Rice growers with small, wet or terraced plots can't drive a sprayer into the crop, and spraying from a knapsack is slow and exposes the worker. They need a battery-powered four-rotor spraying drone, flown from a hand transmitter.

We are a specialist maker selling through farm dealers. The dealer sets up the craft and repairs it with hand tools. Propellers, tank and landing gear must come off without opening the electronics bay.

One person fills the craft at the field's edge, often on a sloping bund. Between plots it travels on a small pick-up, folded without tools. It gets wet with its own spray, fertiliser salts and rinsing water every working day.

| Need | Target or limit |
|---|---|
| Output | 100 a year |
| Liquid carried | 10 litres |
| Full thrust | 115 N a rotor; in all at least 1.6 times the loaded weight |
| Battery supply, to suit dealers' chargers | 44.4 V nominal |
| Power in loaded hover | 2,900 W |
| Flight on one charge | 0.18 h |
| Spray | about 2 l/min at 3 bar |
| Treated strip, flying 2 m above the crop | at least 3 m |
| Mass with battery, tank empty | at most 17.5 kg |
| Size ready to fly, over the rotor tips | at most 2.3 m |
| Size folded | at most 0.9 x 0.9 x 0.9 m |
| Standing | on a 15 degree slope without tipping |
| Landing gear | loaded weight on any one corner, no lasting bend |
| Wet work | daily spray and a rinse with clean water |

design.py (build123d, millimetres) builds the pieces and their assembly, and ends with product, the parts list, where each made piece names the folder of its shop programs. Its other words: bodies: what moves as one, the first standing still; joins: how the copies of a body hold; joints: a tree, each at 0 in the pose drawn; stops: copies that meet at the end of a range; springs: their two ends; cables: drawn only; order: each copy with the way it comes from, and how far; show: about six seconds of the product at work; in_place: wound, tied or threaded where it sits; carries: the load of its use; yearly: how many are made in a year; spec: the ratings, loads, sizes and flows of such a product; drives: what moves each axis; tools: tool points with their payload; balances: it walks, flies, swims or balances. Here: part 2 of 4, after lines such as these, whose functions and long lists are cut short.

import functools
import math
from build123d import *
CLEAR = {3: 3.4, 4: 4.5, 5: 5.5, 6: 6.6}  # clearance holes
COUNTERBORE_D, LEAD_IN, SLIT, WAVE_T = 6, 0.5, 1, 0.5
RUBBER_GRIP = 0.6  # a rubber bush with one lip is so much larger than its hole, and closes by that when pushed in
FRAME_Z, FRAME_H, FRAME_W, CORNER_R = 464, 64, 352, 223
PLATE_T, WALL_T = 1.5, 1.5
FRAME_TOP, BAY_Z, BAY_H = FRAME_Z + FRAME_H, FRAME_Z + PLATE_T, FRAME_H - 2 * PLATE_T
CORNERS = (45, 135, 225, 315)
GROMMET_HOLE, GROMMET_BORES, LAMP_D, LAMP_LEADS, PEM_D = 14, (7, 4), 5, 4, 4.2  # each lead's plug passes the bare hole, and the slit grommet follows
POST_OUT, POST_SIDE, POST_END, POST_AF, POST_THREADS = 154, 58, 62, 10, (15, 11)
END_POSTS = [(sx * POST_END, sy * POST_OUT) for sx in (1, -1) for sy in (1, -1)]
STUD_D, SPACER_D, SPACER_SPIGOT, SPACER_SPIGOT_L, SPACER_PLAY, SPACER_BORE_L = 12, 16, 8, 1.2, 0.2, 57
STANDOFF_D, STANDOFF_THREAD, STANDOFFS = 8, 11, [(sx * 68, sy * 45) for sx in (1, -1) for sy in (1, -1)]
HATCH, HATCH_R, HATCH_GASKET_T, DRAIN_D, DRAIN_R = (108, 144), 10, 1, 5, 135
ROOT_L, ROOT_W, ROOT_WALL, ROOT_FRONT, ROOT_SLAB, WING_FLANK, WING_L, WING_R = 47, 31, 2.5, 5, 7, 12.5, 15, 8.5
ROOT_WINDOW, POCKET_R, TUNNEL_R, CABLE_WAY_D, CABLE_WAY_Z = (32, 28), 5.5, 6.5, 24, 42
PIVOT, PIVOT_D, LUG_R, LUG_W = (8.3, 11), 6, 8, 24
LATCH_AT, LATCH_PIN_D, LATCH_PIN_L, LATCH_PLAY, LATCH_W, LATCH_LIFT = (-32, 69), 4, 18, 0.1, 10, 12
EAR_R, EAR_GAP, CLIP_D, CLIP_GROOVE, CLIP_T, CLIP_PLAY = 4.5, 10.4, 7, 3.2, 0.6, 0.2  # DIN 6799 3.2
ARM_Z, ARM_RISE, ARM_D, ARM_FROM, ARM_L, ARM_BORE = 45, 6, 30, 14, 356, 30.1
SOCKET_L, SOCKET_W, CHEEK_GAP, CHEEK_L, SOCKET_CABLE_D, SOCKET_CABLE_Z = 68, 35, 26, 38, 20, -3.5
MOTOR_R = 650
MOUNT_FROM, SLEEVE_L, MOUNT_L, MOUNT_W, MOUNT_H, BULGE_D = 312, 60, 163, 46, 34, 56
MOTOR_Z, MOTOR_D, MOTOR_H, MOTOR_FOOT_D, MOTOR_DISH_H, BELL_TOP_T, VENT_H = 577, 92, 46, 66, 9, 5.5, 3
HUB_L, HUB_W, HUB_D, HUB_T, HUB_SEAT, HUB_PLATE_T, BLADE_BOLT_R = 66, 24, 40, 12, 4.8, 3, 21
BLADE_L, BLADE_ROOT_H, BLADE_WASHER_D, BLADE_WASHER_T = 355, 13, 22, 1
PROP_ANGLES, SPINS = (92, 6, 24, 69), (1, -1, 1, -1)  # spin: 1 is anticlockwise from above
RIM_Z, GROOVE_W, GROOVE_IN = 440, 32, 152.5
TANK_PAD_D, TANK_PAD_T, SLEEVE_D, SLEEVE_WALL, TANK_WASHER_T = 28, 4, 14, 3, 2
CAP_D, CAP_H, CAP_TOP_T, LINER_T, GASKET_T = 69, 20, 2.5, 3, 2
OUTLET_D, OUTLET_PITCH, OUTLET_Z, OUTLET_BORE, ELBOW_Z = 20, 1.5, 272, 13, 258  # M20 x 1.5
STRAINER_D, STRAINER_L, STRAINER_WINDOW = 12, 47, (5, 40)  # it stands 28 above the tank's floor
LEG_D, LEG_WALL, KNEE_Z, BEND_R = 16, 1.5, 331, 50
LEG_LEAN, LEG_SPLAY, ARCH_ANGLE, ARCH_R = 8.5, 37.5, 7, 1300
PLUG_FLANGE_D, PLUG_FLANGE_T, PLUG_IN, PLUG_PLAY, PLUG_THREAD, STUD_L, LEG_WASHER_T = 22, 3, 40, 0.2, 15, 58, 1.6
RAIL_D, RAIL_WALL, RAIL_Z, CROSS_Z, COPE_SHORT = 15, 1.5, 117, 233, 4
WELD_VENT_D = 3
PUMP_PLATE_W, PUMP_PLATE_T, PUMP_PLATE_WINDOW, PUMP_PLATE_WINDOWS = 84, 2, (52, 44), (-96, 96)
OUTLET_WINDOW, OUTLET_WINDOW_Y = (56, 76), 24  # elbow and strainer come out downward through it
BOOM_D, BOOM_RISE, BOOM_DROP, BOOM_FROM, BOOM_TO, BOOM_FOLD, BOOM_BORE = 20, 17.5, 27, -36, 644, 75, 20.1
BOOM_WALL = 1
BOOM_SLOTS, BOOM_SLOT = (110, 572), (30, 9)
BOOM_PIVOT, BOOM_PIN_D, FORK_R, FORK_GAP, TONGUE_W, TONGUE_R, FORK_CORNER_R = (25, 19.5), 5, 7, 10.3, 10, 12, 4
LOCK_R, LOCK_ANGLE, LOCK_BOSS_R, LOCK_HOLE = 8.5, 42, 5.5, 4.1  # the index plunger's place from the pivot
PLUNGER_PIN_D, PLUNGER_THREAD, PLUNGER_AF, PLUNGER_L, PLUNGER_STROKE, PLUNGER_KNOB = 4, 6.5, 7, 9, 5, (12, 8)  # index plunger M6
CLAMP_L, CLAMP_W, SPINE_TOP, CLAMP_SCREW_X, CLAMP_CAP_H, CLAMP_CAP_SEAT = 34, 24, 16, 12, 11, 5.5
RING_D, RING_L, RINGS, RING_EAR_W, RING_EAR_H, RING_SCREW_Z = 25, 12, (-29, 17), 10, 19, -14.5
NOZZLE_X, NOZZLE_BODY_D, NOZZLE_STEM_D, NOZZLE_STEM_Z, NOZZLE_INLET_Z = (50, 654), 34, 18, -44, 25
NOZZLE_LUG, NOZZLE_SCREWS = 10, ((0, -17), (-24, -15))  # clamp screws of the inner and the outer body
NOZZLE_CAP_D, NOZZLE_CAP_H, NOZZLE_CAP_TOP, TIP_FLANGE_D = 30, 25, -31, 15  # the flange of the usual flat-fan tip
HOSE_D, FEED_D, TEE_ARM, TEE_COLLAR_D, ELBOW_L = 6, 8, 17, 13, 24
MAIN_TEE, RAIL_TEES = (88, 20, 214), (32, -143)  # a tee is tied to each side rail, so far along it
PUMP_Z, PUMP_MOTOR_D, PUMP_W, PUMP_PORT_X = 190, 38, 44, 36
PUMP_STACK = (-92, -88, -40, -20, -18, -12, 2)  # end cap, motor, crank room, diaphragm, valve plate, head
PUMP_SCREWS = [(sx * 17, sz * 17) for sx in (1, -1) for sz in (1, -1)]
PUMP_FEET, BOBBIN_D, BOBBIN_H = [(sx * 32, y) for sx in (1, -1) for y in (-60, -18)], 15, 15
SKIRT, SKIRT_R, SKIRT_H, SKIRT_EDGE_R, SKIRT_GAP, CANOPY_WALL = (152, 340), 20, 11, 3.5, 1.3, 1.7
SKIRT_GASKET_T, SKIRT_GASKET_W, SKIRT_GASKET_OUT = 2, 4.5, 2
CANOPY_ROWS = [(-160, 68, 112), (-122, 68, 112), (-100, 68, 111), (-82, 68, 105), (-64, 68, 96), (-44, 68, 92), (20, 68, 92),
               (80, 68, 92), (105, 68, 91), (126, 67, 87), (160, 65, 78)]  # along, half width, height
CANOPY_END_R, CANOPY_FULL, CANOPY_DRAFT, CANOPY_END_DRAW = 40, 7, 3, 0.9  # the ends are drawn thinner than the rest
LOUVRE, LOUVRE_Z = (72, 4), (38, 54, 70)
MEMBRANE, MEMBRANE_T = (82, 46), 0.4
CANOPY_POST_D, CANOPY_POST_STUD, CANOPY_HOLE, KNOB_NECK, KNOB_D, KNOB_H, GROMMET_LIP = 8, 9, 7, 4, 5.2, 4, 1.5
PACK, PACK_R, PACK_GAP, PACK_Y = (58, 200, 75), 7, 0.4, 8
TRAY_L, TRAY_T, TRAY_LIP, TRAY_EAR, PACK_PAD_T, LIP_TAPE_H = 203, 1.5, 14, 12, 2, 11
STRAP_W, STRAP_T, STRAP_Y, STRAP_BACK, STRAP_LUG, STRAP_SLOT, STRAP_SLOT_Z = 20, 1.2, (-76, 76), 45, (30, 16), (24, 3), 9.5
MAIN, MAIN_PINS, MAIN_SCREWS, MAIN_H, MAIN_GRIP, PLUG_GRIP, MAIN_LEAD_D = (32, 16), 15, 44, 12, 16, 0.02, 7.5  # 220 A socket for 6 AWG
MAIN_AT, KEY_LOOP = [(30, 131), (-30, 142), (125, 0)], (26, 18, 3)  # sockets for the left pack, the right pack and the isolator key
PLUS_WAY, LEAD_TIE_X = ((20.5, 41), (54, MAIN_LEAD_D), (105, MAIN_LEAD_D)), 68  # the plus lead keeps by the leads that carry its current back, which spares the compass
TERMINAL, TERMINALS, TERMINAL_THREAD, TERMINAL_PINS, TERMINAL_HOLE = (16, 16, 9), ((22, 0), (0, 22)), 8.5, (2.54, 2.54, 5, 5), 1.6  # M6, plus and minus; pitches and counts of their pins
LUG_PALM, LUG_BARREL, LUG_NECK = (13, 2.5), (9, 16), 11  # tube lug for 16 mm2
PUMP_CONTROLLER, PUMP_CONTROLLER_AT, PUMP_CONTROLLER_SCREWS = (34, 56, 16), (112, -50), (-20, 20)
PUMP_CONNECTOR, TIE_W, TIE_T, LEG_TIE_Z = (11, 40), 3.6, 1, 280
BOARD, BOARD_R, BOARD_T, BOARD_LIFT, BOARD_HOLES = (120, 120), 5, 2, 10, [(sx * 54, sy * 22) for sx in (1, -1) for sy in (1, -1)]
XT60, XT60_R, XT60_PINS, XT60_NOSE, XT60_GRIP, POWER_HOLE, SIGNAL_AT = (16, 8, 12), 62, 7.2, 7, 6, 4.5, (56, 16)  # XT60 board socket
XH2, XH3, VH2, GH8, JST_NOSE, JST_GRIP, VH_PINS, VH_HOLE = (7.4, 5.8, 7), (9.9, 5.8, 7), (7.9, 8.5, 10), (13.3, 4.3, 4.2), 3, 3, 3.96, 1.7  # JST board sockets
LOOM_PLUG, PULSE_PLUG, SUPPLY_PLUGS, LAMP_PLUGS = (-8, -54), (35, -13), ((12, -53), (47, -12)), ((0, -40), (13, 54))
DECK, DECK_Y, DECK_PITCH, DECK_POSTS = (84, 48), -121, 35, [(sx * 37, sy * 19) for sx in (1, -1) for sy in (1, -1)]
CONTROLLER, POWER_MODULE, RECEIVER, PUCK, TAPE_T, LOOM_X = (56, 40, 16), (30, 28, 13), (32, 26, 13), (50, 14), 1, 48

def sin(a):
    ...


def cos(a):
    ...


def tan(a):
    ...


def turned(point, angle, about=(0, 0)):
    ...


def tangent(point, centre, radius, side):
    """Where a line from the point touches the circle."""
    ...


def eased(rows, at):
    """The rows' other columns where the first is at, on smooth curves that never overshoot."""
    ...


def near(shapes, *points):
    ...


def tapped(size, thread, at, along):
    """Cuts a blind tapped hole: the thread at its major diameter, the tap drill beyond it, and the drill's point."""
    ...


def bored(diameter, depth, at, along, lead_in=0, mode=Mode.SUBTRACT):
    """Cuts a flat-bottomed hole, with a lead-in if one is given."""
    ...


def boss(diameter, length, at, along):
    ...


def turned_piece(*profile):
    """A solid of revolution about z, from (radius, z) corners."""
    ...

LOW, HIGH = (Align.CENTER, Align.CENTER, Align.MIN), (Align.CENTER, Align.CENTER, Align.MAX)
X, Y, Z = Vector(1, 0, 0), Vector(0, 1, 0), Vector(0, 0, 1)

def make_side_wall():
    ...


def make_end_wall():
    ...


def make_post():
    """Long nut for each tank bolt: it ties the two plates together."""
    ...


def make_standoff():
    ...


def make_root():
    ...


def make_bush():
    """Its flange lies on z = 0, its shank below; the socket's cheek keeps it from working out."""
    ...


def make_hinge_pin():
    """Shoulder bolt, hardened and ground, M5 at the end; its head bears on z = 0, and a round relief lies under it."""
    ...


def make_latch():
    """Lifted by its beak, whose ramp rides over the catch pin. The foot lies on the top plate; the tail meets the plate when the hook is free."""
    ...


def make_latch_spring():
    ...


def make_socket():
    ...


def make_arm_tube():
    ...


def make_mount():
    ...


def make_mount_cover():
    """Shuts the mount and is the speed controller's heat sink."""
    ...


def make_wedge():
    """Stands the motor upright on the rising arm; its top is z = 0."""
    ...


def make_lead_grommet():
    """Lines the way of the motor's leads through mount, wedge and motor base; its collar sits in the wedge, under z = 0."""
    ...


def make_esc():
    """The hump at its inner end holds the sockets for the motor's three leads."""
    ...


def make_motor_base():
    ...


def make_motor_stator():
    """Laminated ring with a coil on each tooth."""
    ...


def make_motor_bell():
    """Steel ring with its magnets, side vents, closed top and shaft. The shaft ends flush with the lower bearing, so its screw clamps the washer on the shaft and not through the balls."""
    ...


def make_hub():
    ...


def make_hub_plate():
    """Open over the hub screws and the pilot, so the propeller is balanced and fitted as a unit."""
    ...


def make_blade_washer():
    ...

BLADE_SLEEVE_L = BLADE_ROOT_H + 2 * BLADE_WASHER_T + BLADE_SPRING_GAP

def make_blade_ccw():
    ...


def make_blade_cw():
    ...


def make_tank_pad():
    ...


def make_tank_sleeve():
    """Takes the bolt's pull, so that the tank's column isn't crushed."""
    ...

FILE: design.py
def make_outlet_elbow():
    """Union nut and push-in elbow with its release collar; its gasket bears on z = 0."""
    drop = OUTLET_Z - 0.8 * GASKET_T - ELBOW_Z
    with BuildPart() as elbow:
        with BuildSketch(Plane.XY.offset(-2.5)):
            RegularPolygon(OUTLET_D / 2 + 2, 8, major_radius=False)
        extrude(amount=12.5)
        boss(15, drop + 5, (0, 0, -2.5), -Z)
        boss(14, ELBOW_L - 3, (0, 0, -drop), -X)
        boss(11, ELBOW_L, (0, 0, -drop), -X)
        boss(14, 1.5, (-ELBOW_L, 0, -drop), X)
        bored(OUTLET_D, 10, (0, 0, 0), Z)
        bored(FEED_D, drop + 3, (0, 0, 0), -Z)
        bored(FEED_D - 2, ELBOW_L, (0, 0, -drop), -X)
        bored(FEED_D, 14, (-ELBOW_L, 0, -drop), X)
    return elbow.part


def make_strainer():
    """Mesh cage on a rubber washer, which also seals the outlet; its four windows reach from under the tank's floor to well above the silt."""
    outer, washer = STRAINER_D / 2, OUTLET_D / 2 - 0.5
    cage = turned_piece((outer - 1, 0), (washer, 0), (washer, GASKET_T), (outer, GASKET_T), (outer, STRAINER_L), (0, STRAINER_L), (0, STRAINER_L - 1), (outer - 1, STRAINER_L - 1))
    with BuildPart() as strainer:
        add(cage)
        with Locations((0, 0, STRAINER_L - 2)), PolarLocations(outer, 4):
            Box(outer, *STRAINER_WINDOW, align=HIGH, mode=Mode.SUBTRACT)
    return strainer.part


# Canopy


def canopy_section(y, half, high, base, inset):
    """A full arch with drafted sides; toward the ends it leans in by the same draft."""
    lean, steps = tan(CANOPY_DRAFT) * y / CANOPY_ROWS[-1][0], 200
    fine = []
    for k in range(steps + 1):
        rise = abs(sin(180 * k / steps)) ** (2 / CANOPY_FULL) if 0 < k < steps else 0
        z = base + (high - base) * rise
        fine.append(Vector((half - tan(CANOPY_DRAFT) * z) * math.copysign(abs(cos(180 * k / steps)) ** (2 / CANOPY_FULL), steps / 2 - k), y - lean * z, z))
    path = Wire.make_polygon(fine, close=False)
    arch = Edge.make_spline([path @ (k / 20) - Vector(0, 1, lean).cross(path % (k / 20)) * inset for k in range(21)], parameters=list(range(21)))
    return Wire([arch, Edge.make_line(arch @ 1, arch @ 0)])


@functools.cache
def canopy_body(inset):
    """The canopy's outside, or with inset its inside: a lofted dome with a hump, on a skirt."""
    end, straight = CANOPY_ROWS[-1][0], CANOPY_ROWS[-1][0] - CANOPY_END_R
    turns = (0, 15, 30, 45, 60, 72, 82)
    stations = [(-straight, -a) for a in turns[:0:-1]] + [(straight * k / 12, 0) for k in range(-12, 13)] + [(straight, a) for a in turns[1:]]
    sections = []
    for y, turn in stations:
        half, high = eased(CANOPY_ROWS, y + CANOPY_END_R * sin(turn))
        edge = CANOPY_END_R * (1 - cos(turn))
        sections.append(canopy_section(y + (CANOPY_END_R - CANOPY_END_DRAW * inset) * sin(turn), half - edge, high - edge, SKIRT_H / 2, inset * cos(turn)))
    with BuildPart() as body:
        with BuildSketch(Plane.XY.offset(-inset)):
            RectangleRounded(SKIRT[0] - 2 * inset, SKIRT[1] - 2 * inset, SKIRT_R - inset)
        extrude(amount=SKIRT_H, taper=CANOPY_DRAFT)
        fillet(body.faces().sort_by(Axis.Z)[-1].edges(), SKIRT_EDGE_R - inset)
        add(Solid.make_loft(sections))
    return body.part


def make_canopy():
    with BuildPart() as canopy:
        add(canopy_body(0))
        add(canopy_body(CANOPY_WALL), mode=Mode.SUBTRACT)
        split(bisect_by=Plane.XY.offset(SKIRT_GAP))
        with BuildSketch(Plane.XZ.offset(SKIRT[1] / 2)):
            with Locations(*[(0, z) for z in LOUVRE_Z]):
                SlotOverall(*LOUVRE)
        extrude(amount=-CANOPY_END_R, mode=Mode.SUBTRACT)
        with Locations(*[(x, y, SKIRT_H) for x, y in END_POSTS]):
            Cylinder(CANOPY_HOLE / 2, 2 * CANOPY_WALL, align=HIGH, mode=Mode.SUBTRACT)
    return canopy.part


def make_vent_membrane():
    """Stuck inside the canopy's tail: air passes the louvres, spray doesn't."""
    with BuildPart() as patch:
        with BuildSketch(Plane.XZ.offset(SKIRT[1] / 2)):
            with Locations((0, LOUVRE_Z[1])):
                RectangleRounded(*MEMBRANE, 5)
        extrude(amount=-CANOPY_END_R)
        add(canopy_body(CANOPY_WALL), mode=Mode.INTERSECT)
        add(Pos(0, MEMBRANE_T, 0) * canopy_body(CANOPY_WALL), mode=Mode.SUBTRACT)
    return patch.part


def make_canopy_gasket():
    with BuildPart() as gasket:
        with BuildSketch():
            for out, mode in ((SKIRT_GASKET_OUT, Mode.ADD), (SKIRT_GASKET_OUT - SKIRT_GASKET_W, Mode.SUBTRACT)):
                RectangleRounded(SKIRT[0] + 2 * out, SKIRT[1] + 2 * out, SKIRT_R + out, mode=mode)
        extrude(amount=SKIRT_GASKET_T)
    return gasket.part


CANOPY_POST_H, KNOB_Z = SKIRT_H - CANOPY_WALL - GROMMET_LIP, SKIRT_H + GROMMET_LIP
KNOB = [(1.2, KNOB_Z + KNOB_H), (KNOB_D / 2, KNOB_Z + 1.5), (KNOB_D / 2, KNOB_Z + 0.7), (KNOB_NECK / 2, KNOB_Z), (KNOB_NECK / 2, CANOPY_POST_H)]


def make_canopy_post():
    """Screws into a frame post through the top plate. A grommet in the canopy's skirt snaps over its knob, and a firm pull frees it."""
    stud = turned_piece((0, -CANOPY_POST_STUD), (1.5, -CANOPY_POST_STUD), (2, LEAD_IN - CANOPY_POST_STUD), (2, 0), (0, 0))
    knob = turned_piece((0, KNOB[0][1]), *KNOB, (0, CANOPY_POST_H))
    with BuildPart() as post:
        with BuildSketch():
            RegularPolygon(CANOPY_POST_D / 2, 6, major_radius=False)
        extrude(amount=CANOPY_POST_H)
        add([stud, knob])
    return post.part


# Landing gear

LEG_TOP = RIM_Z - PLUG_FLANGE_T
LEG_DOWN = Vector(sin(LEG_LEAN), 0, -cos(LEG_LEAN))
LEG_WAY = LEG_DOWN * cos(LEG_SPLAY) + Vector(0, sin(LEG_SPLAY), 0)


def leg_point(z):
    """Where the front right leg's centre line is at the height z."""
    return Vector(POST_OUT, POST_SIDE, KNEE_Z) + LEG_WAY * ((z - KNEE_Z) / LEG_WAY.Z)


def skid_corners():
    """The corners of the skid's centre line, from one leg's top to the other's, and the radius at each."""
    toe_turn = 90 + LEG_SPLAY + ARCH_ANGLE
    toe_centre_z = LEG_D / 2 + BEND_R * cos(LEG_LEAN)
    toe_start = leg_point(toe_centre_z + BEND_R * sin(LEG_SPLAY) * cos(LEG_LEAN))
    toe = toe_start + LEG_WAY * (BEND_R * tan(toe_turn / 2))
    crown = Vector(toe.X, 0, toe.Z) - LEG_DOWN * (toe.Y * tan(ARCH_ANGLE))
    half = [Vector(POST_OUT, POST_SIDE, LEG_TOP), leg_point(KNEE_Z), toe]
    return [*half, crown, *[Vector(p.X, -p.Y, p.Z) for p in half[::-1]]], [BEND_R, BEND_R, ARCH_R, BEND_R, BEND_R]


def make_skid():
    corners, radii = skid_corners()
    with BuildPart() as skid:
        with BuildLine() as path:
            start = corners[0]
            for a, b, c, radius in zip(corners, corners[1:], corners[2:], radii):
                into, out = (b - a).normalized(), (c - b).normalized()
                reach = radius * tan(into.get_angle(out) / 2)
                Line(start, b - into * reach)
                start = b + out * reach
                TangentArc(b - into * reach, start, tangent=into)
            Line(start, corners[-1])
        with BuildSketch(Plane(corners[0], z_dir=(0, 0, -1))):
            Circle(LEG_D / 2)
            Circle(LEG_D / 2 - LEG_WALL, mode=Mode.SUBTRACT)
        sweep(path=path.wire())
    return skid.part


PLUG_SHANK, PLUG_TOP = (LEG_D - 2 * LEG_WALL - PLUG_PLAY) / 2, FRAME_Z - RIM_Z + STUD_L
PLUG_STUD = [(STUD_D / 2 - 2 * LEAD_IN, PLUG_TOP), (STUD_D / 2, PLUG_TOP - 4 * LEAD_IN), (STUD_D / 2, FRAME_Z - RIM_Z), (SLEEVE_D / 2, FRAME_Z - RIM_Z), (SLEEVE_D / 2, 0)]
PLUG_FOOT = [(PLUG_SHANK - LEAD_IN, -PLUG_FLANGE_T - PLUG_IN), (PLUG_SHANK, LEAD_IN - PLUG_FLANGE_T - PLUG_IN), (PLUG_SHANK, -PLUG_FLANGE_T)]


def make_leg_plug():
    """Bonded into the leg, so no weld softens it. The tank's rim lies on its flange, the frame on its shoulder, and its stud leads the leg's moment into both plates."""
    blank = turned_piece((0, PLUG_TOP), *PLUG_STUD, (PLUG_FLANGE_D / 2, 0), (PLUG_FLANGE_D / 2, -PLUG_FLANGE_T), *PLUG_FOOT[::-1], (0, PLUG_FOOT[0][1]))
    with BuildPart() as plug:
        add(blank)
        tapped(6, PLUG_THREAD, (0, 0, PLUG_TOP), -Z)
    return plug.part


def coped_tube(reach, way):
    """A tube along x, each end coped to a leg that crosses its axis at reach; way is the leg's direction at +x."""
    with BuildPart() as tube:
        with BuildSketch(Plane.YZ):
            Circle(RAIL_D / 2)
            Circle(RAIL_D / 2 - RAIL_WALL, mode=Mode.SUBTRACT)
        extrude(amount=reach - COPE_SHORT, both=True)
        for s in (1, -1):
            along = Vector(s * way.X, way.Y, way.Z)
            bored(LEG_D, 4 * LEG_D, X * (s * reach) - along * 2 * LEG_D, along)
        bored(WELD_VENT_D, RAIL_D / 2, (reach / 2, 0, -RAIL_D / 2), Z)
    return tube.part


RAIL_COPE = (leg_point(RAIL_Z).Y, Vector(sin(LEG_SPLAY), 0, -cos(LEG_SPLAY)))
CROSS_COPE = (leg_point(CROSS_Z).X, Vector(LEG_WAY.X, 0, -math.hypot(LEG_WAY.Y, LEG_WAY.Z)))


def make_side_rail():
    return coped_tube(*RAIL_COPE)


def make_cross_tube():
    return coped_tube(*CROSS_COPE)


def make_pump_plate():
    with BuildPart() as plate:
        with BuildSketch():
            RectangleRounded(PUMP_PLATE_W, 2 * leg_point(CROSS_Z).Y + 2, 3)
            with Locations(*[(0, y) for y in PUMP_PLATE_WINDOWS]):
                RectangleRounded(*PUMP_PLATE_WINDOW, 10, mode=Mode.SUBTRACT)
            with Locations((0, OUTLET_WINDOW_Y)):
                RectangleRounded(*OUTLET_WINDOW, 12, mode=Mode.SUBTRACT)
        extrude(amount=PUMP_PLATE_T)
        with Locations(*PUMP_FEET):
            Hole(CLEAR[4] / 2)
    return plate.part


# Boom

FORK_FLOOR = BOOM_PIVOT[0] - FORK_R - 0.5
LOCK_AT, FOLDED_LOCK_AT = [turned((LOCK_R, 0), a, BOOM_PIVOT) for a in (LOCK_ANGLE, LOCK_ANGLE - BOOM_FOLD)]


def make_rail_clamp():
    """Lower half of the clamp on the side rail, forked for the boom holder. One cheek is tapped for the index plunger."""
    top, flank = BOOM_DROP - SLIT / 2, LOCK_ANGLE - math.degrees(math.acos((FORK_R - LOCK_BOSS_R) / LOCK_R))
    with BuildPart() as clamp:
        with BuildSketch(Plane.XZ):
            Polygon((-CLAMP_L / 2, top), (-CLAMP_L / 2, BOOM_PIVOT[1] - FORK_R), (BOOM_PIVOT[0], BOOM_PIVOT[1] - FORK_R), turned((FORK_R, 0), flank, BOOM_PIVOT), turned((LOCK_BOSS_R, 0), flank, LOCK_AT),
                    tangent((FORK_FLOOR, top), LOCK_AT, LOCK_BOSS_R, -1), (FORK_FLOOR, top), align=None)
            with Locations(BOOM_PIVOT):
                Circle(FORK_R)
            with Locations(LOCK_AT):
                Circle(LOCK_BOSS_R)
            with Locations((0, BOOM_DROP)):
                Circle(RAIL_D / 2, mode=Mode.SUBTRACT)
        extrude(amount=CLAMP_W / 2, both=True)
        with BuildSketch(Plane.XZ) as slot:
            Polygon((-CLAMP_L, 0), (2 * CLAMP_L, 0), (2 * CLAMP_L, CLAMP_L), (FORK_FLOOR, CLAMP_L), (FORK_FLOOR, SPINE_TOP), (-CLAMP_L, SPINE_TOP), align=None)
            fillet(near(slot.vertices(), (FORK_FLOOR, SPINE_TOP)), FORK_CORNER_R)
        extrude(amount=FORK_GAP / 2, both=True, mode=Mode.SUBTRACT)
        bored(BOOM_PIN_D, CLAMP_W, (BOOM_PIVOT[0], -CLAMP_W / 2, BOOM_PIVOT[1]), Y)
        bored(6, CLAMP_W, (LOCK_AT[0], 0, LOCK_AT[1]), -Y)
        for s in (1, -1):
            bored(3, 2 * FORK_R, (s * CLAMP_SCREW_X, 0, top), -Z)
    return clamp.part


def make_plunger_body():
    """Its hexagon bears on z = 0; the chamber holds the pin's collar and spring."""
    with BuildPart() as body:
        with BuildSketch():
            RegularPolygon(PLUNGER_AF / 2, 6, major_radius=False)
        extrude(amount=PLUNGER_L)
        boss(6, PLUNGER_THREAD, (0, 0, 0), -Z)
        Hole((PLUNGER_PIN_D + 0.06) / 2)
        bored(PLUNGER_AF - 1.5, PLUNGER_STROKE + 1, (0, 0, 1), Z)
    return body.part


def make_plunger_pin():
    """Hardened pin with its collar and knob; drawn out, its tip stands just inside the body."""
    pin, tip, collar, knob, top = PLUNGER_PIN_D / 2, 0.5 - PLUNGER_THREAD - PLUNGER_STROKE, PLUNGER_AF / 2 - 1, PLUNGER_KNOB[0] / 2, PLUNGER_L + PLUNGER_KNOB[1]
    return turned_piece((0, tip), (pin - LEAD_IN, tip), (pin, tip + LEAD_IN), (pin, 1), (collar, 1), (collar, 2), (pin, 2), (pin, PLUNGER_L), (knob - 2, PLUNGER_L), (knob - 2, top - 5), (knob, top - 3),
                        (knob, top - 1), (knob - 1, top), (0, top))


def make_clamp_cap():
    """Its split face is z = 0."""
    with BuildPart() as cap:
        with BuildSketch(Plane.XZ) as side:
            Rectangle(CLAMP_L, CLAMP_CAP_H, align=(Align.CENTER, Align.MIN))
            fillet(side.vertices().group_by(Axis.Y)[-1], CLAMP_CAP_H - CLAMP_CAP_SEAT)
            with Locations((0, -SLIT / 2)):
                Circle(RAIL_D / 2, mode=Mode.SUBTRACT)
        extrude(amount=CLAMP_W / 2, both=True)
        with Locations(*[(s * CLAMP_SCREW_X, 0, CLAMP_CAP_H) for s in (1, -1)]):
            CounterBoreHole(CLEAR[3] / 2, COUNTERBORE_D / 2, CLAMP_CAP_H - CLAMP_CAP_SEAT)
    return cap.part


def make_boom_holder():
    """Two slit rings under a spine. The spine is the stop when spraying, the tongue's flat when folded, and at each stop a hole in the tongue takes the index plunger."""
    reach, flat = BOOM_PIVOT[0] - FORK_FLOOR, 180 - BOOM_FOLD
    land, corner = turned((reach, 0), flat, BOOM_PIVOT), turned((TONGUE_R, 0), flat - math.degrees(math.acos(reach / TONGUE_R)), BOOM_PIVOT)
    back, front, ear, under = RINGS[0] - RING_L / 2, BOOM_PIVOT[0] + TONGUE_R, (RING_EAR_W / 2, -RING_EAR_H), BOOM_D / 2 + 0.5
    blend, rear, chin = tangent(ear, (0, 0), RING_D / 2, 1), BOOM_PIVOT[0] - FORK_R, (BOOM_PIVOT[0] + math.sqrt(TONGUE_R ** 2 - (BOOM_PIVOT[1] - under) ** 2), under)
    with BuildPart() as holder:
        with BuildSketch(Plane.XZ) as side:
            with BuildLine():
                neck = tangent(land, BOOM_PIVOT, FORK_R, 1)
                Polyline((rear, BOOM_PIVOT[1]), (rear, SPINE_TOP), (back, SPINE_TOP), (back, under), chin)
                ThreePointArc(chin, (front, BOOM_PIVOT[1]), corner)
                Polyline(corner, land, neck)
                RadiusArc(neck, (rear, BOOM_PIVOT[1]), -FORK_R)
            make_face()
            fillet(near(side.vertices(), (rear, SPINE_TOP)), 3)
        extrude(amount=TONGUE_W / 2, both=True)
        for s in (1, -1):
            rim = [(TONGUE_R - LEAD_IN, TONGUE_W / 2), (TONGUE_R + LEAD_IN, TONGUE_W / 2), (TONGUE_R + LEAD_IN, TONGUE_W / 2 - 2 * LEAD_IN)]
            with BuildSketch(Plane.XY.offset(BOOM_PIVOT[1])):
                Polygon(*[(BOOM_PIVOT[0] + r, s * y) for r, y in rim], align=None)
            revolve(axis=Axis((BOOM_PIVOT[0], 0, BOOM_PIVOT[1]), -Y), revolution_arc=90, mode=Mode.SUBTRACT)
        with BuildSketch(*[Plane.YZ.offset(x) for x in RINGS]) as section:
            Circle(RING_D / 2)
            Polygon((-ear[0], ear[1]), ear, blend, (-blend[0], blend[1]), align=None)
            Rectangle(TONGUE_W, SPINE_TOP, align=(Align.CENTER, Align.MIN))
            fillet(near(section.vertices(), (TONGUE_W / 2, RING_D / 2), (-TONGUE_W / 2, RING_D / 2)), 2.6)
        extrude(amount=RING_L / 2, both=True)
        bored(BOOM_BORE, front - back, (back, 0, 0), X, LEAD_IN)
        Box(4 * front, SLIT, RING_EAR_H, align=HIGH, mode=Mode.SUBTRACT)
        for size, (x, z) in ((BOOM_PIN_D, BOOM_PIVOT), (LOCK_HOLE, LOCK_AT), (LOCK_HOLE, FOLDED_LOCK_AT)):
            bored(size, TONGUE_W, (x, -TONGUE_W / 2, z), Y)
        for x in RINGS:
            bored(COUNTERBORE_D, RING_D, (x, RING_EAR_W / 2 - LEAD_IN, RING_SCREW_Z), Y)
            bored(CLEAR[3], RING_D, (x, 0, RING_SCREW_Z), Y)
            bored(3, RING_D, (x, 0, RING_SCREW_Z), -Y)
    return holder.part


def make_boom():
    """The hoses run inside it and come out through the slots."""
    with BuildPart() as boom:
        with BuildSketch(Plane.YZ.offset(BOOM_FROM)):
            Circle(BOOM_D / 2)
            Circle(BOOM_D / 2 - BOOM_WALL, mode=Mode.SUBTRACT)
        extrude(amount=BOOM_TO - BOOM_FROM)
        with BuildSketch():
            with Locations(*[(x, 0) for x in BOOM_SLOTS]):
                SlotOverall(*BOOM_SLOT)
        extrude(amount=BOOM_D, mode=Mode.SUBTRACT)
    return boom.part


def make_boom_bush():
    """Guards the hoses at the boom's mouth; its lip lies on z = 0."""
    inside = BOOM_D / 2 - BOOM_WALL
    outer = inside + RUBBER_GRIP / 2
    return turned_piece((inside - 0.5, -1.5), (BOOM_D / 2, -1.5), (BOOM_D / 2, 0), (outer, 0), (outer, 7), (inside - LEAD_IN, 8), (inside - 1.5, 8), (inside - 1.5, -0.5))


def make_slot_grommet():
    """Guards a hose where it leaves the boom; it lies as in a slot at x = 0."""
    outside, inside, lip = BOOM_D / 2, BOOM_D / 2 - BOOM_WALL, 0.8
    with BuildPart() as lips:
        with BuildSketch():
            SlotOverall(BOOM_SLOT[0] + 2, BOOM_SLOT[1] + 2)
        extrude(amount=BOOM_D)
        with BuildSketch(Plane.YZ):
            Circle(outside)
            Circle(inside, mode=Mode.SUBTRACT)
        extrude(amount=BOOM_SLOT[0], both=True, mode=Mode.SUBTRACT)
    with BuildPart() as grommet:
        with BuildSketch():
            SlotOverall(*BOOM_SLOT)
        extrude(amount=BOOM_D)
        add(lips.part)
        with BuildSketch(Plane.YZ):
            Circle(outside + lip)
            Circle(inside - lip, mode=Mode.SUBTRACT)
        extrude(amount=BOOM_SLOT[0], both=True, mode=Mode.INTERSECT)
        with BuildSketch():
            SlotOverall(BOOM_SLOT[0] - 2, BOOM_SLOT[1] - 2)
        extrude(amount=BOOM_D, mode=Mode.SUBTRACT)
    return grommet.part


def nozzle_stem(passage):
    """Push-in inlet above, threaded stem below; both are bored as far as the passage."""
    boss(12, NOZZLE_INLET_Z, (0, 0, 0), Z)
    boss(NOZZLE_STEM_D, -NOZZLE_STEM_Z, (0, 0, 0), -Z)
    bored(HOSE_D, 8, (0, 0, NOZZLE_INLET_Z), -Z)
    bored(4, NOZZLE_INLET_Z - passage, (0, 0, NOZZLE_INLET_Z), -Z)
    bored(11, 22, (0, 0, NOZZLE_STEM_Z), Z)
    bored(4, -NOZZLE_STEM_Z - passage, (0, 0, NOZZLE_STEM_Z), Z)


def nozzle_clamp(x, y, slit):
    """A lug beside the boom, slit over the given length and drawn shut by a screw in a brass nut."""
    with Locations((x, (y - NOZZLE_LUG / 2 + 1) / 2, 0)):
        Box(NOZZLE_LUG, NOZZLE_LUG / 2 - 1 - y, NOZZLE_LUG)
    with Locations((x, y, 0)):
        Box(slit, -2 * y, SLIT, mode=Mode.SUBTRACT)
    bored(COUNTERBORE_D, NOZZLE_LUG, (x, y, NOZZLE_LUG / 2), Z)
    bored(CLEAR[3], NOZZLE_LUG, (x, y, 0), Z)
    bored(3, NOZZLE_LUG, (x, y, 0), -Z)


def make_saddle_body():
    """Clamps round the boom; the liquid passes the tube through the drip valve at its side."""
    with BuildPart() as body:
        boss(NOZZLE_BODY_D - 2, NOZZLE_STEM_D + 2, (-NOZZLE_STEM_D / 2 - 1, 0, 0), X)
        boss(NOZZLE_BODY_D, 21, (0, 0, 0), Y)
        chamfer(body.edges().filter_by(GeomType.CIRCLE).sort_by(Axis.Y)[-1], 2)
        nozzle_stem(BOOM_D / 2 + 1.5)
        bored(NOZZLE_BODY_D - 4, 5, (0, 13, 0), Y)
        for s in (1, -1):
            bored(3, 14, (0, 0, s * (BOOM_D / 2 + 3)), Y)
        nozzle_clamp(*NOZZLE_SCREWS[0], NOZZLE_BODY_D)
        bored(BOOM_BORE, 2 * NOZZLE_BODY_D, (-NOZZLE_BODY_D, 0, 0), X)
    return body.part

def make_end_body():
    """Clamps onto the boom's end; the drip valve faces outward."""
    with BuildPart() as body:
        boss(BOOM_D + 6, 42, (-30, 0, 0), X)
        boss(NOZZLE_BODY_D + 2, 9, (10, 0, 0), X)
        chamfer(body.edges().filter_by(GeomType.CIRCLE).sort_by(Axis.X)[-1], 2)
        nozzle_stem(3)
        bored(NOZZLE_BODY_D - 8, 4, (12, 0, 0), X)
        for s in (1, -1):
            bored(3, 13, (0, 0, s * 5), X)
        nozzle_clamp(*NOZZLE_SCREWS[1], 2 * NOZZLE_LUG + 4)
        bored(BOOM_BORE, 30, (BOOM_TO - NOZZLE_X[1], 0, 0), -X)
    return body.part


def make_nozzle_cap():
    foot, seat, outer = NOZZLE_CAP_TOP - NOZZLE_CAP_H, NOZZLE_STEM_Z - 3.6, NOZZLE_CAP_D / 2
    nut = turned_piece((6, foot), (outer - 5, foot), (outer - 2.5, foot + 3), (outer - 2.5, foot + 10), (outer - 1, foot + 10), (outer - 1, NOZZLE_CAP_TOP - 1), (outer - 2, NOZZLE_CAP_TOP),
                       (NOZZLE_STEM_D / 2, NOZZLE_CAP_TOP), (NOZZLE_STEM_D / 2, seat), (6, seat))
    with BuildPart() as cap:
        add(nut)
        with BuildSketch(Plane.XY.offset(foot + 4)):
            with PolarLocations(outer - 2, 6):
                Rectangle(4, 2.5)
        extrude(amount=NOZZLE_CAP_H - 6)
    return cap.part


def make_nozzle_tip():
    """Flat-fan tip, 120 degrees; its flange's top is z = 0."""
    blank = turned_piece((0.5, -12), (4.5, -12), (5.8, -10.5), (5.8, -2), (TIP_FLANGE_D / 2, -2), (TIP_FLANGE_D / 2, 0), (3, 0), (3, -6), (0.5, -9))
    with BuildPart() as tip:
        add(blank)
        with Locations((0, 0, -12)):
            Box(TIP_FLANGE_D, 1.2, 4, mode=Mode.SUBTRACT)
    return tip.part


def make_nozzle_filter():
    """Mesh thimble on the gasket that seals the tip."""
    cup = turned_piece((3.5, 0), (NOZZLE_STEM_D / 2 - 0.6, 0), (NOZZLE_STEM_D / 2 - 0.6, GASKET_T), (4.5, GASKET_T), (4.5, 20), (0, 20), (0, 19), (3.5, 19))
    with BuildPart() as thimble:
        add(cup)
        with Locations((0, 0, 11)):
            Box(12, 3, 12, mode=Mode.SUBTRACT)
    return thimble.part


def make_tee():
    """Push-in tee with its release collars: the run lies along x, the branch along z."""
    with BuildPart() as tee:
        for way in (X, -X, Z):
            boss(10, TEE_ARM, (0, 0, 0), way)
            boss(TEE_COLLAR_D, 8, way * (TEE_ARM - 11), way)
            boss(TEE_COLLAR_D - 1, 1.2, way * TEE_ARM, -way)
        for way in (X, -X, Z):
            bored(4, TEE_ARM, (0, 0, 0), way)
            bored(HOSE_D, 10, way * TEE_ARM, -way)
    return tee.part


# Pump

PUMP_FLANGE_Z = CROSS_Z + RAIL_D / 2 - BOBBIN_H - PUMP_Z
PUMP_PORT_Y = (PUMP_STACK[5] + PUMP_STACK[6]) / 2
PUMP_SHAFT_D = 5


def pump_block(first):
    with BuildSketch(Plane.XZ.offset(-PUMP_STACK[first + 1])) as block:
        RectangleRounded(PUMP_W, PUMP_W, 8)
        with Locations(*PUMP_SCREWS):
            Circle((3 if first == 2 else CLEAR[3]) / 2, mode=Mode.SUBTRACT)
    return block.sketch


def make_pump_body():
    cap, can, crank, mouth = PUMP_STACK[:4]
    block, feet = pump_block(2), [y for _, y in PUMP_FEET]
    with BuildPart() as body:
        extrude(block, mouth - crank)
        boss(PUMP_MOTOR_D, crank - can, (0, can, 0), Y)
        with Locations((0, (crank + mouth) / 2, PUMP_W / 2 - 1)):
            Box(PUMP_W - 16, mouth - crank, PUMP_FLANGE_Z - PUMP_W / 2, align=LOW)
        with BuildSketch(Plane.XY.offset(PUMP_FLANGE_Z)):
            with Locations((0, (min(feet) + max(feet)) / 2)):
                RectangleRounded(2 * PUMP_FEET[0][0] + BOBBIN_D, max(feet) - min(feet) + BOBBIN_D, 7)
        extrude(amount=-6)
        for x, y in PUMP_FEET:
            bored(4, 6, (x, y, PUMP_FLANGE_Z), -Z)
        bored(PUMP_MOTOR_D - 10, crank - can - 1, (0, can, 0), Y)
        bored(PUMP_W - 8, mouth - crank - 4, (0, mouth, 0), -Y)
        bored(PUMP_SHAFT_D + 0.06, mouth - can, (0, can, 0), Y)
    return body.part


def make_pump_end_cap():
    with BuildPart() as cap:
        boss(PUMP_MOTOR_D - 2, PUMP_STACK[1] - PUMP_STACK[0], (0, PUMP_STACK[0], 0), Y)
        boss(13, 3, (0, PUMP_STACK[0], 0), -Y)
        bored(PUMP_SHAFT_D + 0.06, 5, (0, PUMP_STACK[1], 0), -Y)
    return cap.part


def make_pump_rotor():
    """Armature, commutator and shaft, with the eccentric that rocks the diaphragm."""
    cap, can, crank, mouth = PUMP_STACK[:4]
    with BuildPart() as rotor:
        boss(PUMP_SHAFT_D, crank - can + 12, (0, can - 4, 0), Y)
        boss(10, 10, (0, can + 0.2, 0), Y)
        boss(PUMP_MOTOR_D - 11, 32, (0, can + 10, 0), Y)
        boss(16, 8, (1.5, crank + 4.2, 0), Y)
    return rotor.part


def make_pump_diaphragm():
    block = pump_block(3)
    with BuildPart() as diaphragm:
        extrude(block, PUMP_STACK[4] - PUMP_STACK[3])
        for a in (90, 210, 330):
            x, z = turned((10, 0), a)
            boss(11, 7, (x, PUMP_STACK[3], z), -Y)
            bored(8, 5, (x, PUMP_STACK[4], z), -Y)
    return diaphragm.part


def make_pump_valve_plate():
    block = pump_block(4)
    with BuildPart() as plate:
        extrude(block, PUMP_STACK[5] - PUMP_STACK[4])
        for a in (90, 210, 330):
            x, z = turned((10, 0), a)
            bored(15, 2, (x, PUMP_STACK[4], z), Y)
            for r in (5, 14):
                x, z = turned((r, 0), a)
                bored(4, PUMP_STACK[5] - PUMP_STACK[4], (x, PUMP_STACK[4], z), Y)
    return plate.part


def make_pump_head():
    """The suction ring lies round the pressure room."""
    block, face = pump_block(5), PUMP_STACK[5]
    with BuildPart() as head:
        extrude(block, PUMP_STACK[6] - face)
        bored(PUMP_W - 9, 10, (0, face, 0), Y)
        boss(19, 10, (0, face, 0), Y)
        boss(13, PUMP_PORT_X, (0, PUMP_PORT_Y, 0), X)
        boss(13, PUMP_PORT_X - PUMP_W / 2 + 2, (-PUMP_PORT_X, PUMP_PORT_Y, 0), X)
        bored(15, 10, (0, face, 0), Y)
        bored(4, PUMP_PORT_X, (0, PUMP_PORT_Y, 0), X)
        bored(HOSE_D, 10, (PUMP_PORT_X, PUMP_PORT_Y, 0), -X)
        bored(FEED_D, PUMP_PORT_X - 15, (-PUMP_PORT_X, PUMP_PORT_Y, 0), X)
    return head.part


def make_bobbin():
    """Rubber mount with an M4 stud below and an M4 nut in its top."""
    return turned_piece((0, -6), (2, -6), (2, 0), (BOBBIN_D / 2, 0), (BOBBIN_D / 2, BOBBIN_H), (2, BOBBIN_H), (2, BOBBIN_H - 8), (0, BOBBIN_H - 8))


# Battery and avionics

PACKS_W = 2 * PACK[0] + PACK_GAP
TRAY_W, TRAY_LIP_W = PACKS_W + 2 * STRAP_T + PACK_GAP, PACKS_W - 16  # between the strap lugs; each end lip


def tray_floor():
    """The flat of the tray between its bends, with an ear for each screw."""
    screws = [(x, y - PACK_Y) for x, y in STANDOFFS]
    with BuildSketch() as floor:
        RectangleRounded(TRAY_W - 2 * TRAY_T, TRAY_L - 2 * TRAY_T, 2)
        with Locations(*[(0, y) for x, y in screws if x > 0]):
            RectangleRounded(2 * STANDOFFS[0][0] + TRAY_EAR - 2, TRAY_EAR, 4)
        with Locations(*screws):
            Circle(CLEAR[4] / 2, mode=Mode.SUBTRACT)
    return floor.sketch


def upstand(plane, inside, high, wide):
    """A flange of the tray: a quarter bend and an upright, whose inner face lies at inside."""
    with BuildPart() as flange:
        with BuildSketch(plane):
            with Locations((inside - TRAY_T, 2 * TRAY_T)):
                Circle(2 * TRAY_T)
                Circle(TRAY_T, mode=Mode.SUBTRACT)
                Rectangle(2 * TRAY_T, 2 * TRAY_T, align=(Align.MIN, Align.MAX), mode=Mode.INTERSECT)
            with Locations((inside, 2 * TRAY_T)):
                Rectangle(TRAY_T, high - 2 * TRAY_T, align=(Align.MIN, Align.MIN))
        extrude(amount=wide / 2, both=True)
    return flange.part


def make_tray():
    """Its closed floor shuts the hatch. The straps pass through its four lugs from inside."""
    floor, lip, lug = tray_floor(), upstand(Plane.YZ, TRAY_L / 2, TRAY_LIP, TRAY_LIP_W), upstand(Plane.XZ, TRAY_W / 2, STRAP_LUG[1], STRAP_LUG[0])
    with BuildPart() as tray:
        extrude(floor, TRAY_T)
        with PolarLocations(0, 2):
            add(lip)
            with Locations(*[(0, y) for y in STRAP_Y]):
                add(lug)
        with BuildSketch(Plane.YZ):
            with Locations(*[(y, STRAP_SLOT_Z) for y in STRAP_Y]):
                SlotOverall(*STRAP_SLOT)
        extrude(amount=TRAY_W, both=True, mode=Mode.SUBTRACT)
    return tray.part


def make_hatch_gasket():
    floor = tray_floor()
    with BuildPart() as gasket:
        extrude(floor, HATCH_GASKET_T)
        with BuildSketch():
            RectangleRounded(*HATCH, HATCH_R)
        extrude(amount=HATCH_GASKET_T, mode=Mode.SUBTRACT)
    return gasket.part


def make_battery_pad():
    with BuildPart() as pad:
        with BuildSketch():
            RectangleRounded(PACKS_W, PACK[1], 1)
        extrude(amount=PACK_PAD_T)
    return pad.part


def make_lip_tape():
    """Cushions the packs against the tray's lip, which is z = 0."""
    with BuildPart() as tape:
        Box(TRAY_LIP_W, LIP_TAPE_H, (TRAY_L - PACK[1]) / 2, align=LOW)
    return tape.part


def cased(size, radius):
    with BuildPart() as case:
        with BuildSketch():
            RectangleRounded(*size[:2], radius)
        extrude(amount=size[2])
        chamfer(case.faces().sort_by(Axis.Z)[-1].edges(), 1)
    return case.part


def make_pack():
    with BuildPart() as pack:
        Box(*PACK, align=LOW)
        fillet(pack.edges().filter_by(Axis.Y), PACK_R)
    return pack.part


def make_strap():
    """Goes over both packs, out through a lug on each side and back onto itself; the tray's underside is z = 0."""
    top, side, outside, bar = TRAY_T + PACK_PAD_T + PACK[2], PACKS_W / 2, TRAY_W / 2 + TRAY_T, STRAP_SLOT_Z + STRAP_SLOT[1] / 2
    shut = STRAP_LUG[1] + 6
    with BuildPart() as strap:
        with BuildSketch(Plane.XZ) as band:
            Polygon((0, top), (side, top), (side, bar - STRAP_T), (outside + STRAP_T, bar - STRAP_T), (outside + STRAP_T, STRAP_LUG[1]), (side + 2 * STRAP_T, shut), (side + 2 * STRAP_T, STRAP_BACK),
                    (side + STRAP_T, STRAP_BACK), (side + STRAP_T, top + STRAP_T), (0, top + STRAP_T), align=None)
            fillet(near(band.vertices(), (side, top)), PACK_R)
            fillet(near(band.vertices(), (side + STRAP_T, top + STRAP_T)), PACK_R + STRAP_T)
            Polygon((side + STRAP_T, bar), (outside, bar), (outside, STRAP_LUG[1]), (side + STRAP_T, shut), align=None, mode=Mode.SUBTRACT)
            mirror(about=Plane.YZ)
        extrude(amount=STRAP_W / 2, both=True)
    return strap.part


def keyed(size, gap=0):
    """The outline of a plug: two corners are cut off, so that it goes in one way only."""
    with BuildSketch() as outline:
        Rectangle(size[0] - 2 * gap, size[1] - 2 * gap)
        chamfer(outline.vertices().group_by(Axis.X)[0], min(2.5, size[1] / 4) - gap / 2)
    return outline.sketch


def make_battery_socket():
    """Its flange lies under the top plate, on z = 0."""
    body, mouth = keyed(MAIN), keyed(MAIN, 1)
    with BuildPart() as socket:
        extrude(body, MAIN_H, both=True)
        with BuildSketch():
            SlotOverall(MAIN_SCREWS + 9, MAIN[1] + 3)
        extrude(amount=-5)
        extrude(mouth, MAIN_H, mode=Mode.SUBTRACT)
        for s in (1, -1):
            bored(3, 5, (s * MAIN_SCREWS / 2, 0, 0), -Z)
    return socket.part


def plug(size, nose, grip):
    """Its shoulder is z = 0."""
    body, tip = keyed(size), keyed(size, 1 - PLUG_GRIP)
    with BuildPart() as piece:
        extrude(body, grip)
        extrude(tip, -nose)
    return piece.part


def make_isolator_key():
    """A plug whose pins are bridged, with a loop for a finger."""
    body = plug(MAIN, MAIN_H, MAIN_GRIP / 2)
    with BuildPart() as key:
        add(body)
        with BuildSketch(Plane.XZ):
            with Locations((0, MAIN_GRIP / 2 + KEY_LOOP[1] / 2 - 1)):
                SlotOverall(KEY_LOOP[0] + 2 * KEY_LOOP[2], KEY_LOOP[1] + 2 * KEY_LOOP[2])
                SlotOverall(*KEY_LOOP[:2], mode=Mode.SUBTRACT)
        extrude(amount=KEY_LOOP[2], both=True)
    return key.part


def board_socket(size, nose):
    body, mouth = keyed(size), keyed(size, 1)
    with BuildPart() as socket:
        extrude(body, size[2])
        extrude(Pos(0, 0, size[2] - nose) * mouth, nose, mode=Mode.SUBTRACT)
    return socket.part


def make_terminal():
    with BuildPart() as terminal:
        Box(*TERMINAL, align=LOW)
        bored(6, TERMINAL_THREAD, (0, 0, TERMINAL[2]), -Z)
    return terminal.part


def make_lug():
    """Crimped on a main lead, which leaves along x; its palm lies on z = 0."""
    with BuildPart() as lug:
        with BuildSketch():
            Circle(LUG_PALM[0] / 2)
            Rectangle(LUG_NECK + 1, LUG_PALM[0], align=(Align.MIN, Align.CENTER))
        extrude(amount=LUG_PALM[1])
        boss(*LUG_BARREL, (LUG_NECK, 0, LUG_BARREL[0] / 2 + LEAD_IN), X)
        Hole(CLEAR[6] / 2)
    return lug.part


def make_pump_controller():
    case = cased(PUMP_CONTROLLER, 3)
    with BuildPart() as controller:
        add(case)
        for y in PUMP_CONTROLLER_SCREWS:
            bored(3, 7, (0, y, 0), Z)
    return controller.part


def make_pump_connector():
    """Both halves, screwed together."""
    r, half = PUMP_CONNECTOR[0] / 2, PUMP_CONNECTOR[1] / 2
    return turned_piece((0, -half), (3, -half), (r, 6 - half), (r, half - 6), (3, half), (0, half))


def cable_tie(tube_d, held_d):
    """Drawn tight round a tube on the z axis and what lies against it on +x."""
    apart = (tube_d + held_d) / 2
    lean = math.degrees(math.acos((tube_d - held_d) / 2 / apart))
    with BuildPart() as tie:
        with BuildSketch():
            for band, mode in ((TIE_T, Mode.ADD), (0, Mode.SUBTRACT)):
                big, small = tube_d / 2 + band, held_d / 2 + band
                Circle(big, mode=mode)
                with Locations((apart, 0)):
                    Circle(small, mode=mode)
                Polygon(turned((big, 0), -lean), turned((small, 0), -lean, (apart, 0)), turned((small, 0), lean, (apart, 0)), turned((big, 0), lean), align=None, mode=mode)
        extrude(amount=TIE_W / 2, both=True)
    return tie.part


def make_board():
    with BuildPart() as board:
        with BuildSketch():
            RectangleRounded(*BOARD, BOARD_R)
        extrude(amount=BOARD_T)
        with Locations(*BOARD_HOLES):
            Hole(3.2 / 2)
        with Locations(*[turned((XT60_R, s * XT60_PINS / 2), a) for a in CORNERS for s in (1, -1)]):
            Hole(POWER_HOLE / 2)
        with Locations(*TERMINALS), GridLocations(*TERMINAL_PINS):
            Hole(TERMINAL_HOLE / 2)
        with Locations(*SUPPLY_PLUGS), GridLocations(VH_PINS, 0, 2, 1):
            Hole(VH_HOLE / 2)
    return board.part


def make_deck():
    with BuildPart() as deck:
        with BuildSketch():
            RectangleRounded(*DECK, 5)
        extrude(amount=PLATE_T)
        with Locations(*DECK_POSTS):
            Hole(CLEAR[3] / 2)
    return deck.part


def make_deck_spacer():
    with BuildPart() as spacer:
        with BuildSketch():
            RegularPolygon(5.5 / 2, 6, major_radius=False)
        extrude(amount=DECK_PITCH)
        boss(3, 6, (0, 0, 0), -Z)
        bored(3, 8, (0, 0, DECK_PITCH), -Z)
    return spacer.part


def make_puck():
    with BuildPart() as puck:
        Cylinder(PUCK[0] / 2, PUCK[1], align=LOW)
        fillet(puck.edges().sort_by(Axis.Z)[-1], 5)
    return puck.part


# Standard parts

CAP_HEADS = {3: (5.5, 3, 2.5), 4: (7, 4, 3), 6: (10, 6, 5)}  # across, high, key
BUTTON_HEADS = {3: (5.7, 1.65, 2), 4: (7.6, 2.2, 2.5), 5: (9.5, 2.75, 3)}
HEX_HEADS = {6: (10, 4)}  # across flats, high
LOCKNUTS = {3: (5.5, 2.4, 4), 5: (8, 4.7, 6.2)}  # across flats, hexagon, whole


@functools.cache
def screw(size, length, button=False):
    across, high, key = (BUTTON_HEADS if button else CAP_HEADS)[size]
    head = [(across / 2, 0.15 * high), (0.45 * across, 0.4 * high), (0.24 * across, high)] if button else [(across / 2, 0.9 * high), (0.45 * across, high)]
    blank = turned_piece((0, -length), (0.39 * size, -length), (size / 2, 0.12 * size - length), (size / 2, 0), (across / 2, 0), *head, (0, high))
    with BuildPart() as piece:
        add(blank)
        with BuildSketch(Plane.XY.offset(high)):
            RegularPolygon(key / 2, 6, major_radius=False)
        extrude(amount=-0.55 * high, mode=Mode.SUBTRACT)
    return piece.part


@functools.cache
def locknut(size):
    flats, hexagon, high = LOCKNUTS[size]
    with BuildPart() as nut:
        with BuildSketch():
            RegularPolygon(flats / 2, 6, major_radius=False)
        extrude(amount=hexagon)
        Cylinder(0.45 * flats, high, align=LOW)
        Hole(size / 2)
    return nut.part


@functools.cache
def hex_bolt(size, length):
    flats, high = HEX_HEADS[size]
    shank = turned_piece((0, -length), (0.39 * size, -length), (size / 2, 0.12 * size - length), (size / 2, 0), (0, 0))
    with BuildPart() as bolt:
        with BuildSketch():
            RegularPolygon(flats / 2, 6, major_radius=False)
        extrude(amount=high)
        add(shank)
    return bolt.part


def make_e_clip():
    with BuildPart() as clip:
        with BuildSketch():
            Circle(CLIP_D / 2)
            Circle(CLIP_GROOVE / 2, mode=Mode.SUBTRACT)
            Rectangle(CLIP_D, 2.8, align=(Align.MIN, Align.CENTER), mode=Mode.SUBTRACT)
        extrude(amount=CLIP_T)
    return clip.part


def grommet(hole_d, bore_d, panel):
    """For a panel that lies on z = 0."""
    bore, hole, lip, top = bore_d / 2, hole_d / 2, hole_d / 2 + GROMMET_LIP, panel + GROMMET_LIP
    return turned_piece((bore, -GROMMET_LIP), (lip - 0.8, -GROMMET_LIP), (lip, 0), (hole, 0), (hole, panel), (lip, panel), (lip - 0.8, top), (bore, top))


def make_cable_bush():
    """Lines the root's cable way; its lip lies on z = 0."""
    outer = (CABLE_WAY_D + RUBBER_GRIP) / 2
    return turned_piece((outer - 2.5, -1.5), (outer + 0.8, -1.5), (outer + 0.8, 0), (outer, 0), (outer, ROOT_FRONT - 0.3), (outer - 1.5, ROOT_FRONT - 0.3), (outer - 2.5, ROOT_FRONT - 1.5))


def make_socket_bush():
    """Lines the arm socket's cable way, and passes an XT60 plug; its lip lies on z = 0."""
    outer, lip, end = (SOCKET_CABLE_D + RUBBER_GRIP) / 2, SOCKET_CABLE_D / 2 + 0.4, ARM_FROM - 1
    return turned_piece((outer - 1, -1.5), (lip, -1.5), (lip, 0), (outer, 0), (outer, end), (outer - 0.5, end), (outer - 1, end - 1))


def make_lamp():
    with BuildPart() as lamp:
        Cylinder(LAMP_D / 2, 8.6, align=LOW)
        fillet(lamp.edges().sort_by(Axis.Z)[-1], LAMP_D / 2 - 0.1)
        Cylinder(LAMP_D / 2 + 0.4, 1, align=LOW)
        with GridLocations(2.5, 0, 2, 1):
            Box(0.5, 0.5, LAMP_LEADS, align=HIGH)
    return lamp.part


# Places


def facing(at, way):
    return Plane(at, z_dir=way).location


def spot(place, *at):
    return (place * Pos(*at)).position


def heading(place, way):
    return spot(place, *way) - place.position


QUARTERS = [Rot(0, 0, a) for a in CORNERS]
HALVES = [Rot(0, 0, a) for a in (0, 180)]
ROOTS = [q * Pos(CORNER_R, 0, FRAME_Z) for q in QUARTERS]
LATCHES = [r * Pos(LATCH_AT[0], 0, LATCH_AT[1]) for r in ROOTS]
HINGES = [r * Pos(PIVOT[0], 0, PIVOT[1]) for r in ROOTS]
ARMS = [r * Pos(0, 0, ARM_Z) * Rot(0, -ARM_RISE, 0) for r in ROOTS]
MOUNTS = [a * Pos(MOUNT_FROM, 0, 0) for a in ARMS]
COVERS = [m * Pos(0, 0, -MOUNT_H / 2 - PLATE_T) for m in MOUNTS]
MOTORS = [q * Pos(MOTOR_R, 0, MOTOR_Z) for q in QUARTERS]
ROTORS = [m * Rot(0, 0, angle - a) for m, angle, a in zip(MOTORS, PROP_ANGLES, CORNERS)]
HUBS = [r * Pos(0, 0, MOTOR_H) for r in ROTORS]
BLADES = [[h * half * Pos(BLADE_BOLT_R, 0, HUB_T + BLADE_WASHER_T + BLADE_ROOT_H / 2) for half in HALVES] for h in HUBS]
BLADE_TOP, HUB_PLATE_Z = HUB_T + BLADE_WASHER_T + BLADE_ROOT_H, HUB_T + BLADE_SLEEVE_L
WALLS = [Rot(0, 0, a) * Plane((0, WALL_T - FRAME_W / 2, FRAME_Z), x_dir=X, z_dir=-Y).location for a in (0, 180, 90, 270)]  # rear, front, right, left
RAILS = [h * Plane((leg_point(RAIL_Z).X, 0, RAIL_Z), x_dir=Y, z_dir=-LEG_DOWN).location for h in HALVES]
CROSSES = [h * Plane((0, leg_point(CROSS_Z).Y, CROSS_Z), x_dir=X, z_dir=(0, -LEG_WAY.Y, -LEG_WAY.Z)).location for h in HALVES]
BOOMS = [h * Pos(leg_point(RAIL_Z).X, 0, RAIL_Z) * Rot(0, -BOOM_RISE, 0) * Pos(0, 0, -BOOM_DROP) for h in HALVES]
BOOM_HINGES = [b * Pos(BOOM_PIVOT[0], 0, BOOM_PIVOT[1]) for b in BOOMS]
BOOM_LOCKS = [b * facing((LOCK_AT[0], -CLAMP_W / 2, LOCK_AT[1]), -Y) for b in BOOMS]
NOZZLES = [b * Pos(x, 0, 0) for b in BOOMS for x in NOZZLE_X]
TIE_ON_TEE = TEE_ARM - 7
TEE_TIES = [Plane((s * leg_point(RAIL_Z).X, y + TIE_ON_TEE, RAIL_Z), x_dir=X * -s, z_dir=Y).location for s, y in zip((1, -1), RAIL_TEES)]
TEE_PLACES = [Pos(MAIN_TEE) * Rot(0, 0, -40), *[t * Pos((RAIL_D + TEE_COLLAR_D) / 2, 0, -TIE_ON_TEE) * Rot(0, 0, s * 90) for s, t in zip((1, -1), TEE_TIES)]]
PUMP = Pos(0, 0, PUMP_Z)
PUMP_PLATE_Z, UNDER_TOP, BOARD_TOP = CROSS_Z + RAIL_D / 2, FRAME_TOP - PLATE_T, FRAME_Z + BOARD_LIFT + BOARD_T
XT60S = [q * Pos(XT60_R, 0, BOARD_TOP) * Rot(0, 0, 90) for q in QUARTERS]
*BATTERY_SOCKETS, ISOLATOR = [Pos(x, y, UNDER_TOP) for x, y in MAIN_AT]
LUGS = [Pos(x, y, BOARD_TOP + TERMINAL[2]) * Rot(0, 0, a) for (x, y), a in zip(TERMINALS, (0, 90))]
LUG_ENDS = [spot(lug, LUG_NECK + LUG_BARREL[1], 0, LUG_BARREL[0] / 2 + LEAD_IN) for lug in LUGS]
LEAD_TIE = Plane((LEAD_TIE_X, 0, LUG_ENDS[0].Z), x_dir=Y, z_dir=X).location
THROTTLE_PLUGS = [turned((SIGNAL_AT[0], s * SIGNAL_AT[1]), a) for s, a in zip(SPINS, CORNERS)]
SIGNAL_PLUGS = [*THROTTLE_PLUGS, *LAMP_PLUGS]
PUMP_DRIVE = Pos(*PUMP_CONTROLLER_AT, BAY_Z)
HATCH_SQUEEZE = 0.1 * HATCH_GASKET_T
TRAY = Pos(0, PACK_Y, FRAME_TOP + HATCH_GASKET_T - 2 * HATCH_SQUEEZE)
TIERS = [Pos(0, DECK_Y, FRAME_TOP + k * (DECK_PITCH + PLATE_T)) for k in range(3)]
AVIONICS = [TIERS[0], TIERS[1] * Pos(POWER_MODULE[0] / 2 + 1, 0, 0), TIERS[1] * Pos(-RECEIVER[0] / 2 - 1, 0, 0), TIERS[2]]
SQUEEZE, LINER_SQUEEZE, PUMP_LEAD_D = 0.1 * GASKET_T, 0.15 * LINER_T, 4  # seals give this much at each face
REAR_LEG = Vector(LEG_WAY.X, -LEG_WAY.Y, LEG_WAY.Z)
LEG_INSIDE = LEG_DOWN * sin(LEG_SPLAY) + Y * cos(LEG_SPLAY)
LEG_TIE = Plane(Vector(POST_OUT, -POST_SIDE, KNEE_Z) + REAR_LEG * ((LEG_TIE_Z - KNEE_Z) / LEG_WAY.Z), x_dir=LEG_INSIDE, z_dir=REAR_LEG).location
CONNECTOR_TIE = Plane((PUMP_PLATE_W / 2 + 6, -leg_point(CROSS_Z).Y, CROSS_Z), x_dir=(0, cos(LEG_SPLAY), -sin(LEG_SPLAY)), z_dir=X).location
CONNECTOR = CONNECTOR_TIE * Pos((RAIL_D + PUMP_CONNECTOR[0]) / 2, 0, -10)

if __name__ == "__main__":
    side_wall, end_wall, post, standoff, root, bush, cable_bush = make_side_wall(), make_end_wall(), make_post(), make_standoff(), make_root(), make_bush(), make_cable_bush()
    hinge_pin, latch, spring, socket, arm_tube, mount, cover = make_hinge_pin(), make_latch(), make_latch_spring(), make_socket(), make_arm_tube(), make_mount(), make_mount_cover()
    wedge, esc, motor_base, stator, bell = make_wedge(), make_esc(), make_motor_base(), make_motor_stator(), make_motor_bell()
    hub, hub_plate, blade_washer, blade_ccw, blade_cw = make_hub(), make_hub_plate(), make_blade_washer(), make_blade_ccw(), make_blade_cw()
    skid, leg_plug, rail, cross_tube, tank_pad, tank_sleeve, bobbin = make_skid(), make_leg_plug(), make_side_rail(), make_cross_tube(), make_tank_pad(), make_tank_sleeve(), make_bobbin()
    rail_clamp, clamp_cap, holder, boom, slot_grommet = make_rail_clamp(), make_clamp_cap(), make_boom_holder(), make_boom(), make_slot_grommet()
    saddle, end_body, nozzle_cap, tip, thimble, tee = make_saddle_body(), make_end_body(), make_nozzle_cap(), make_nozzle_tip(), make_nozzle_filter(), make_tee()
    pack, strap, lip_tape, battery_socket, deck, spacer = make_pack(), make_strap(), make_lip_tape(), make_battery_socket(), make_deck(), make_deck_spacer()
    canopy_post, lead_grommet, boom_bush, lamp, terminal, lug = make_canopy_post(), make_lead_grommet(), make_boom_bush(), make_lamp(), make_terminal(), make_lug()
    loom_grommet, wall_grommet, canopy_grommet = grommet(GROMMET_HOLE, GROMMET_BORES[0], PLATE_T), grommet(GROMMET_HOLE, GROMMET_BORES[1], WALL_T), grommet(CANOPY_HOLE, KNOB_NECK, CANOPY_WALL)
    battery_plug, xt60, xt60_plug, tape = plug(MAIN, MAIN_H, MAIN_GRIP), board_socket(XT60, XT60_NOSE), plug(XT60, XT60_NOSE, XT60_GRIP), Box(24, 24, TAPE_T, align=LOW)
    signal_socket, signal_plug, supply_socket, supply_plug = board_socket(XH2, JST_NOSE), plug(XH2, JST_NOSE, JST_GRIP), board_socket(VH2, JST_NOSE), plug(VH2, JST_NOSE, JST_GRIP)
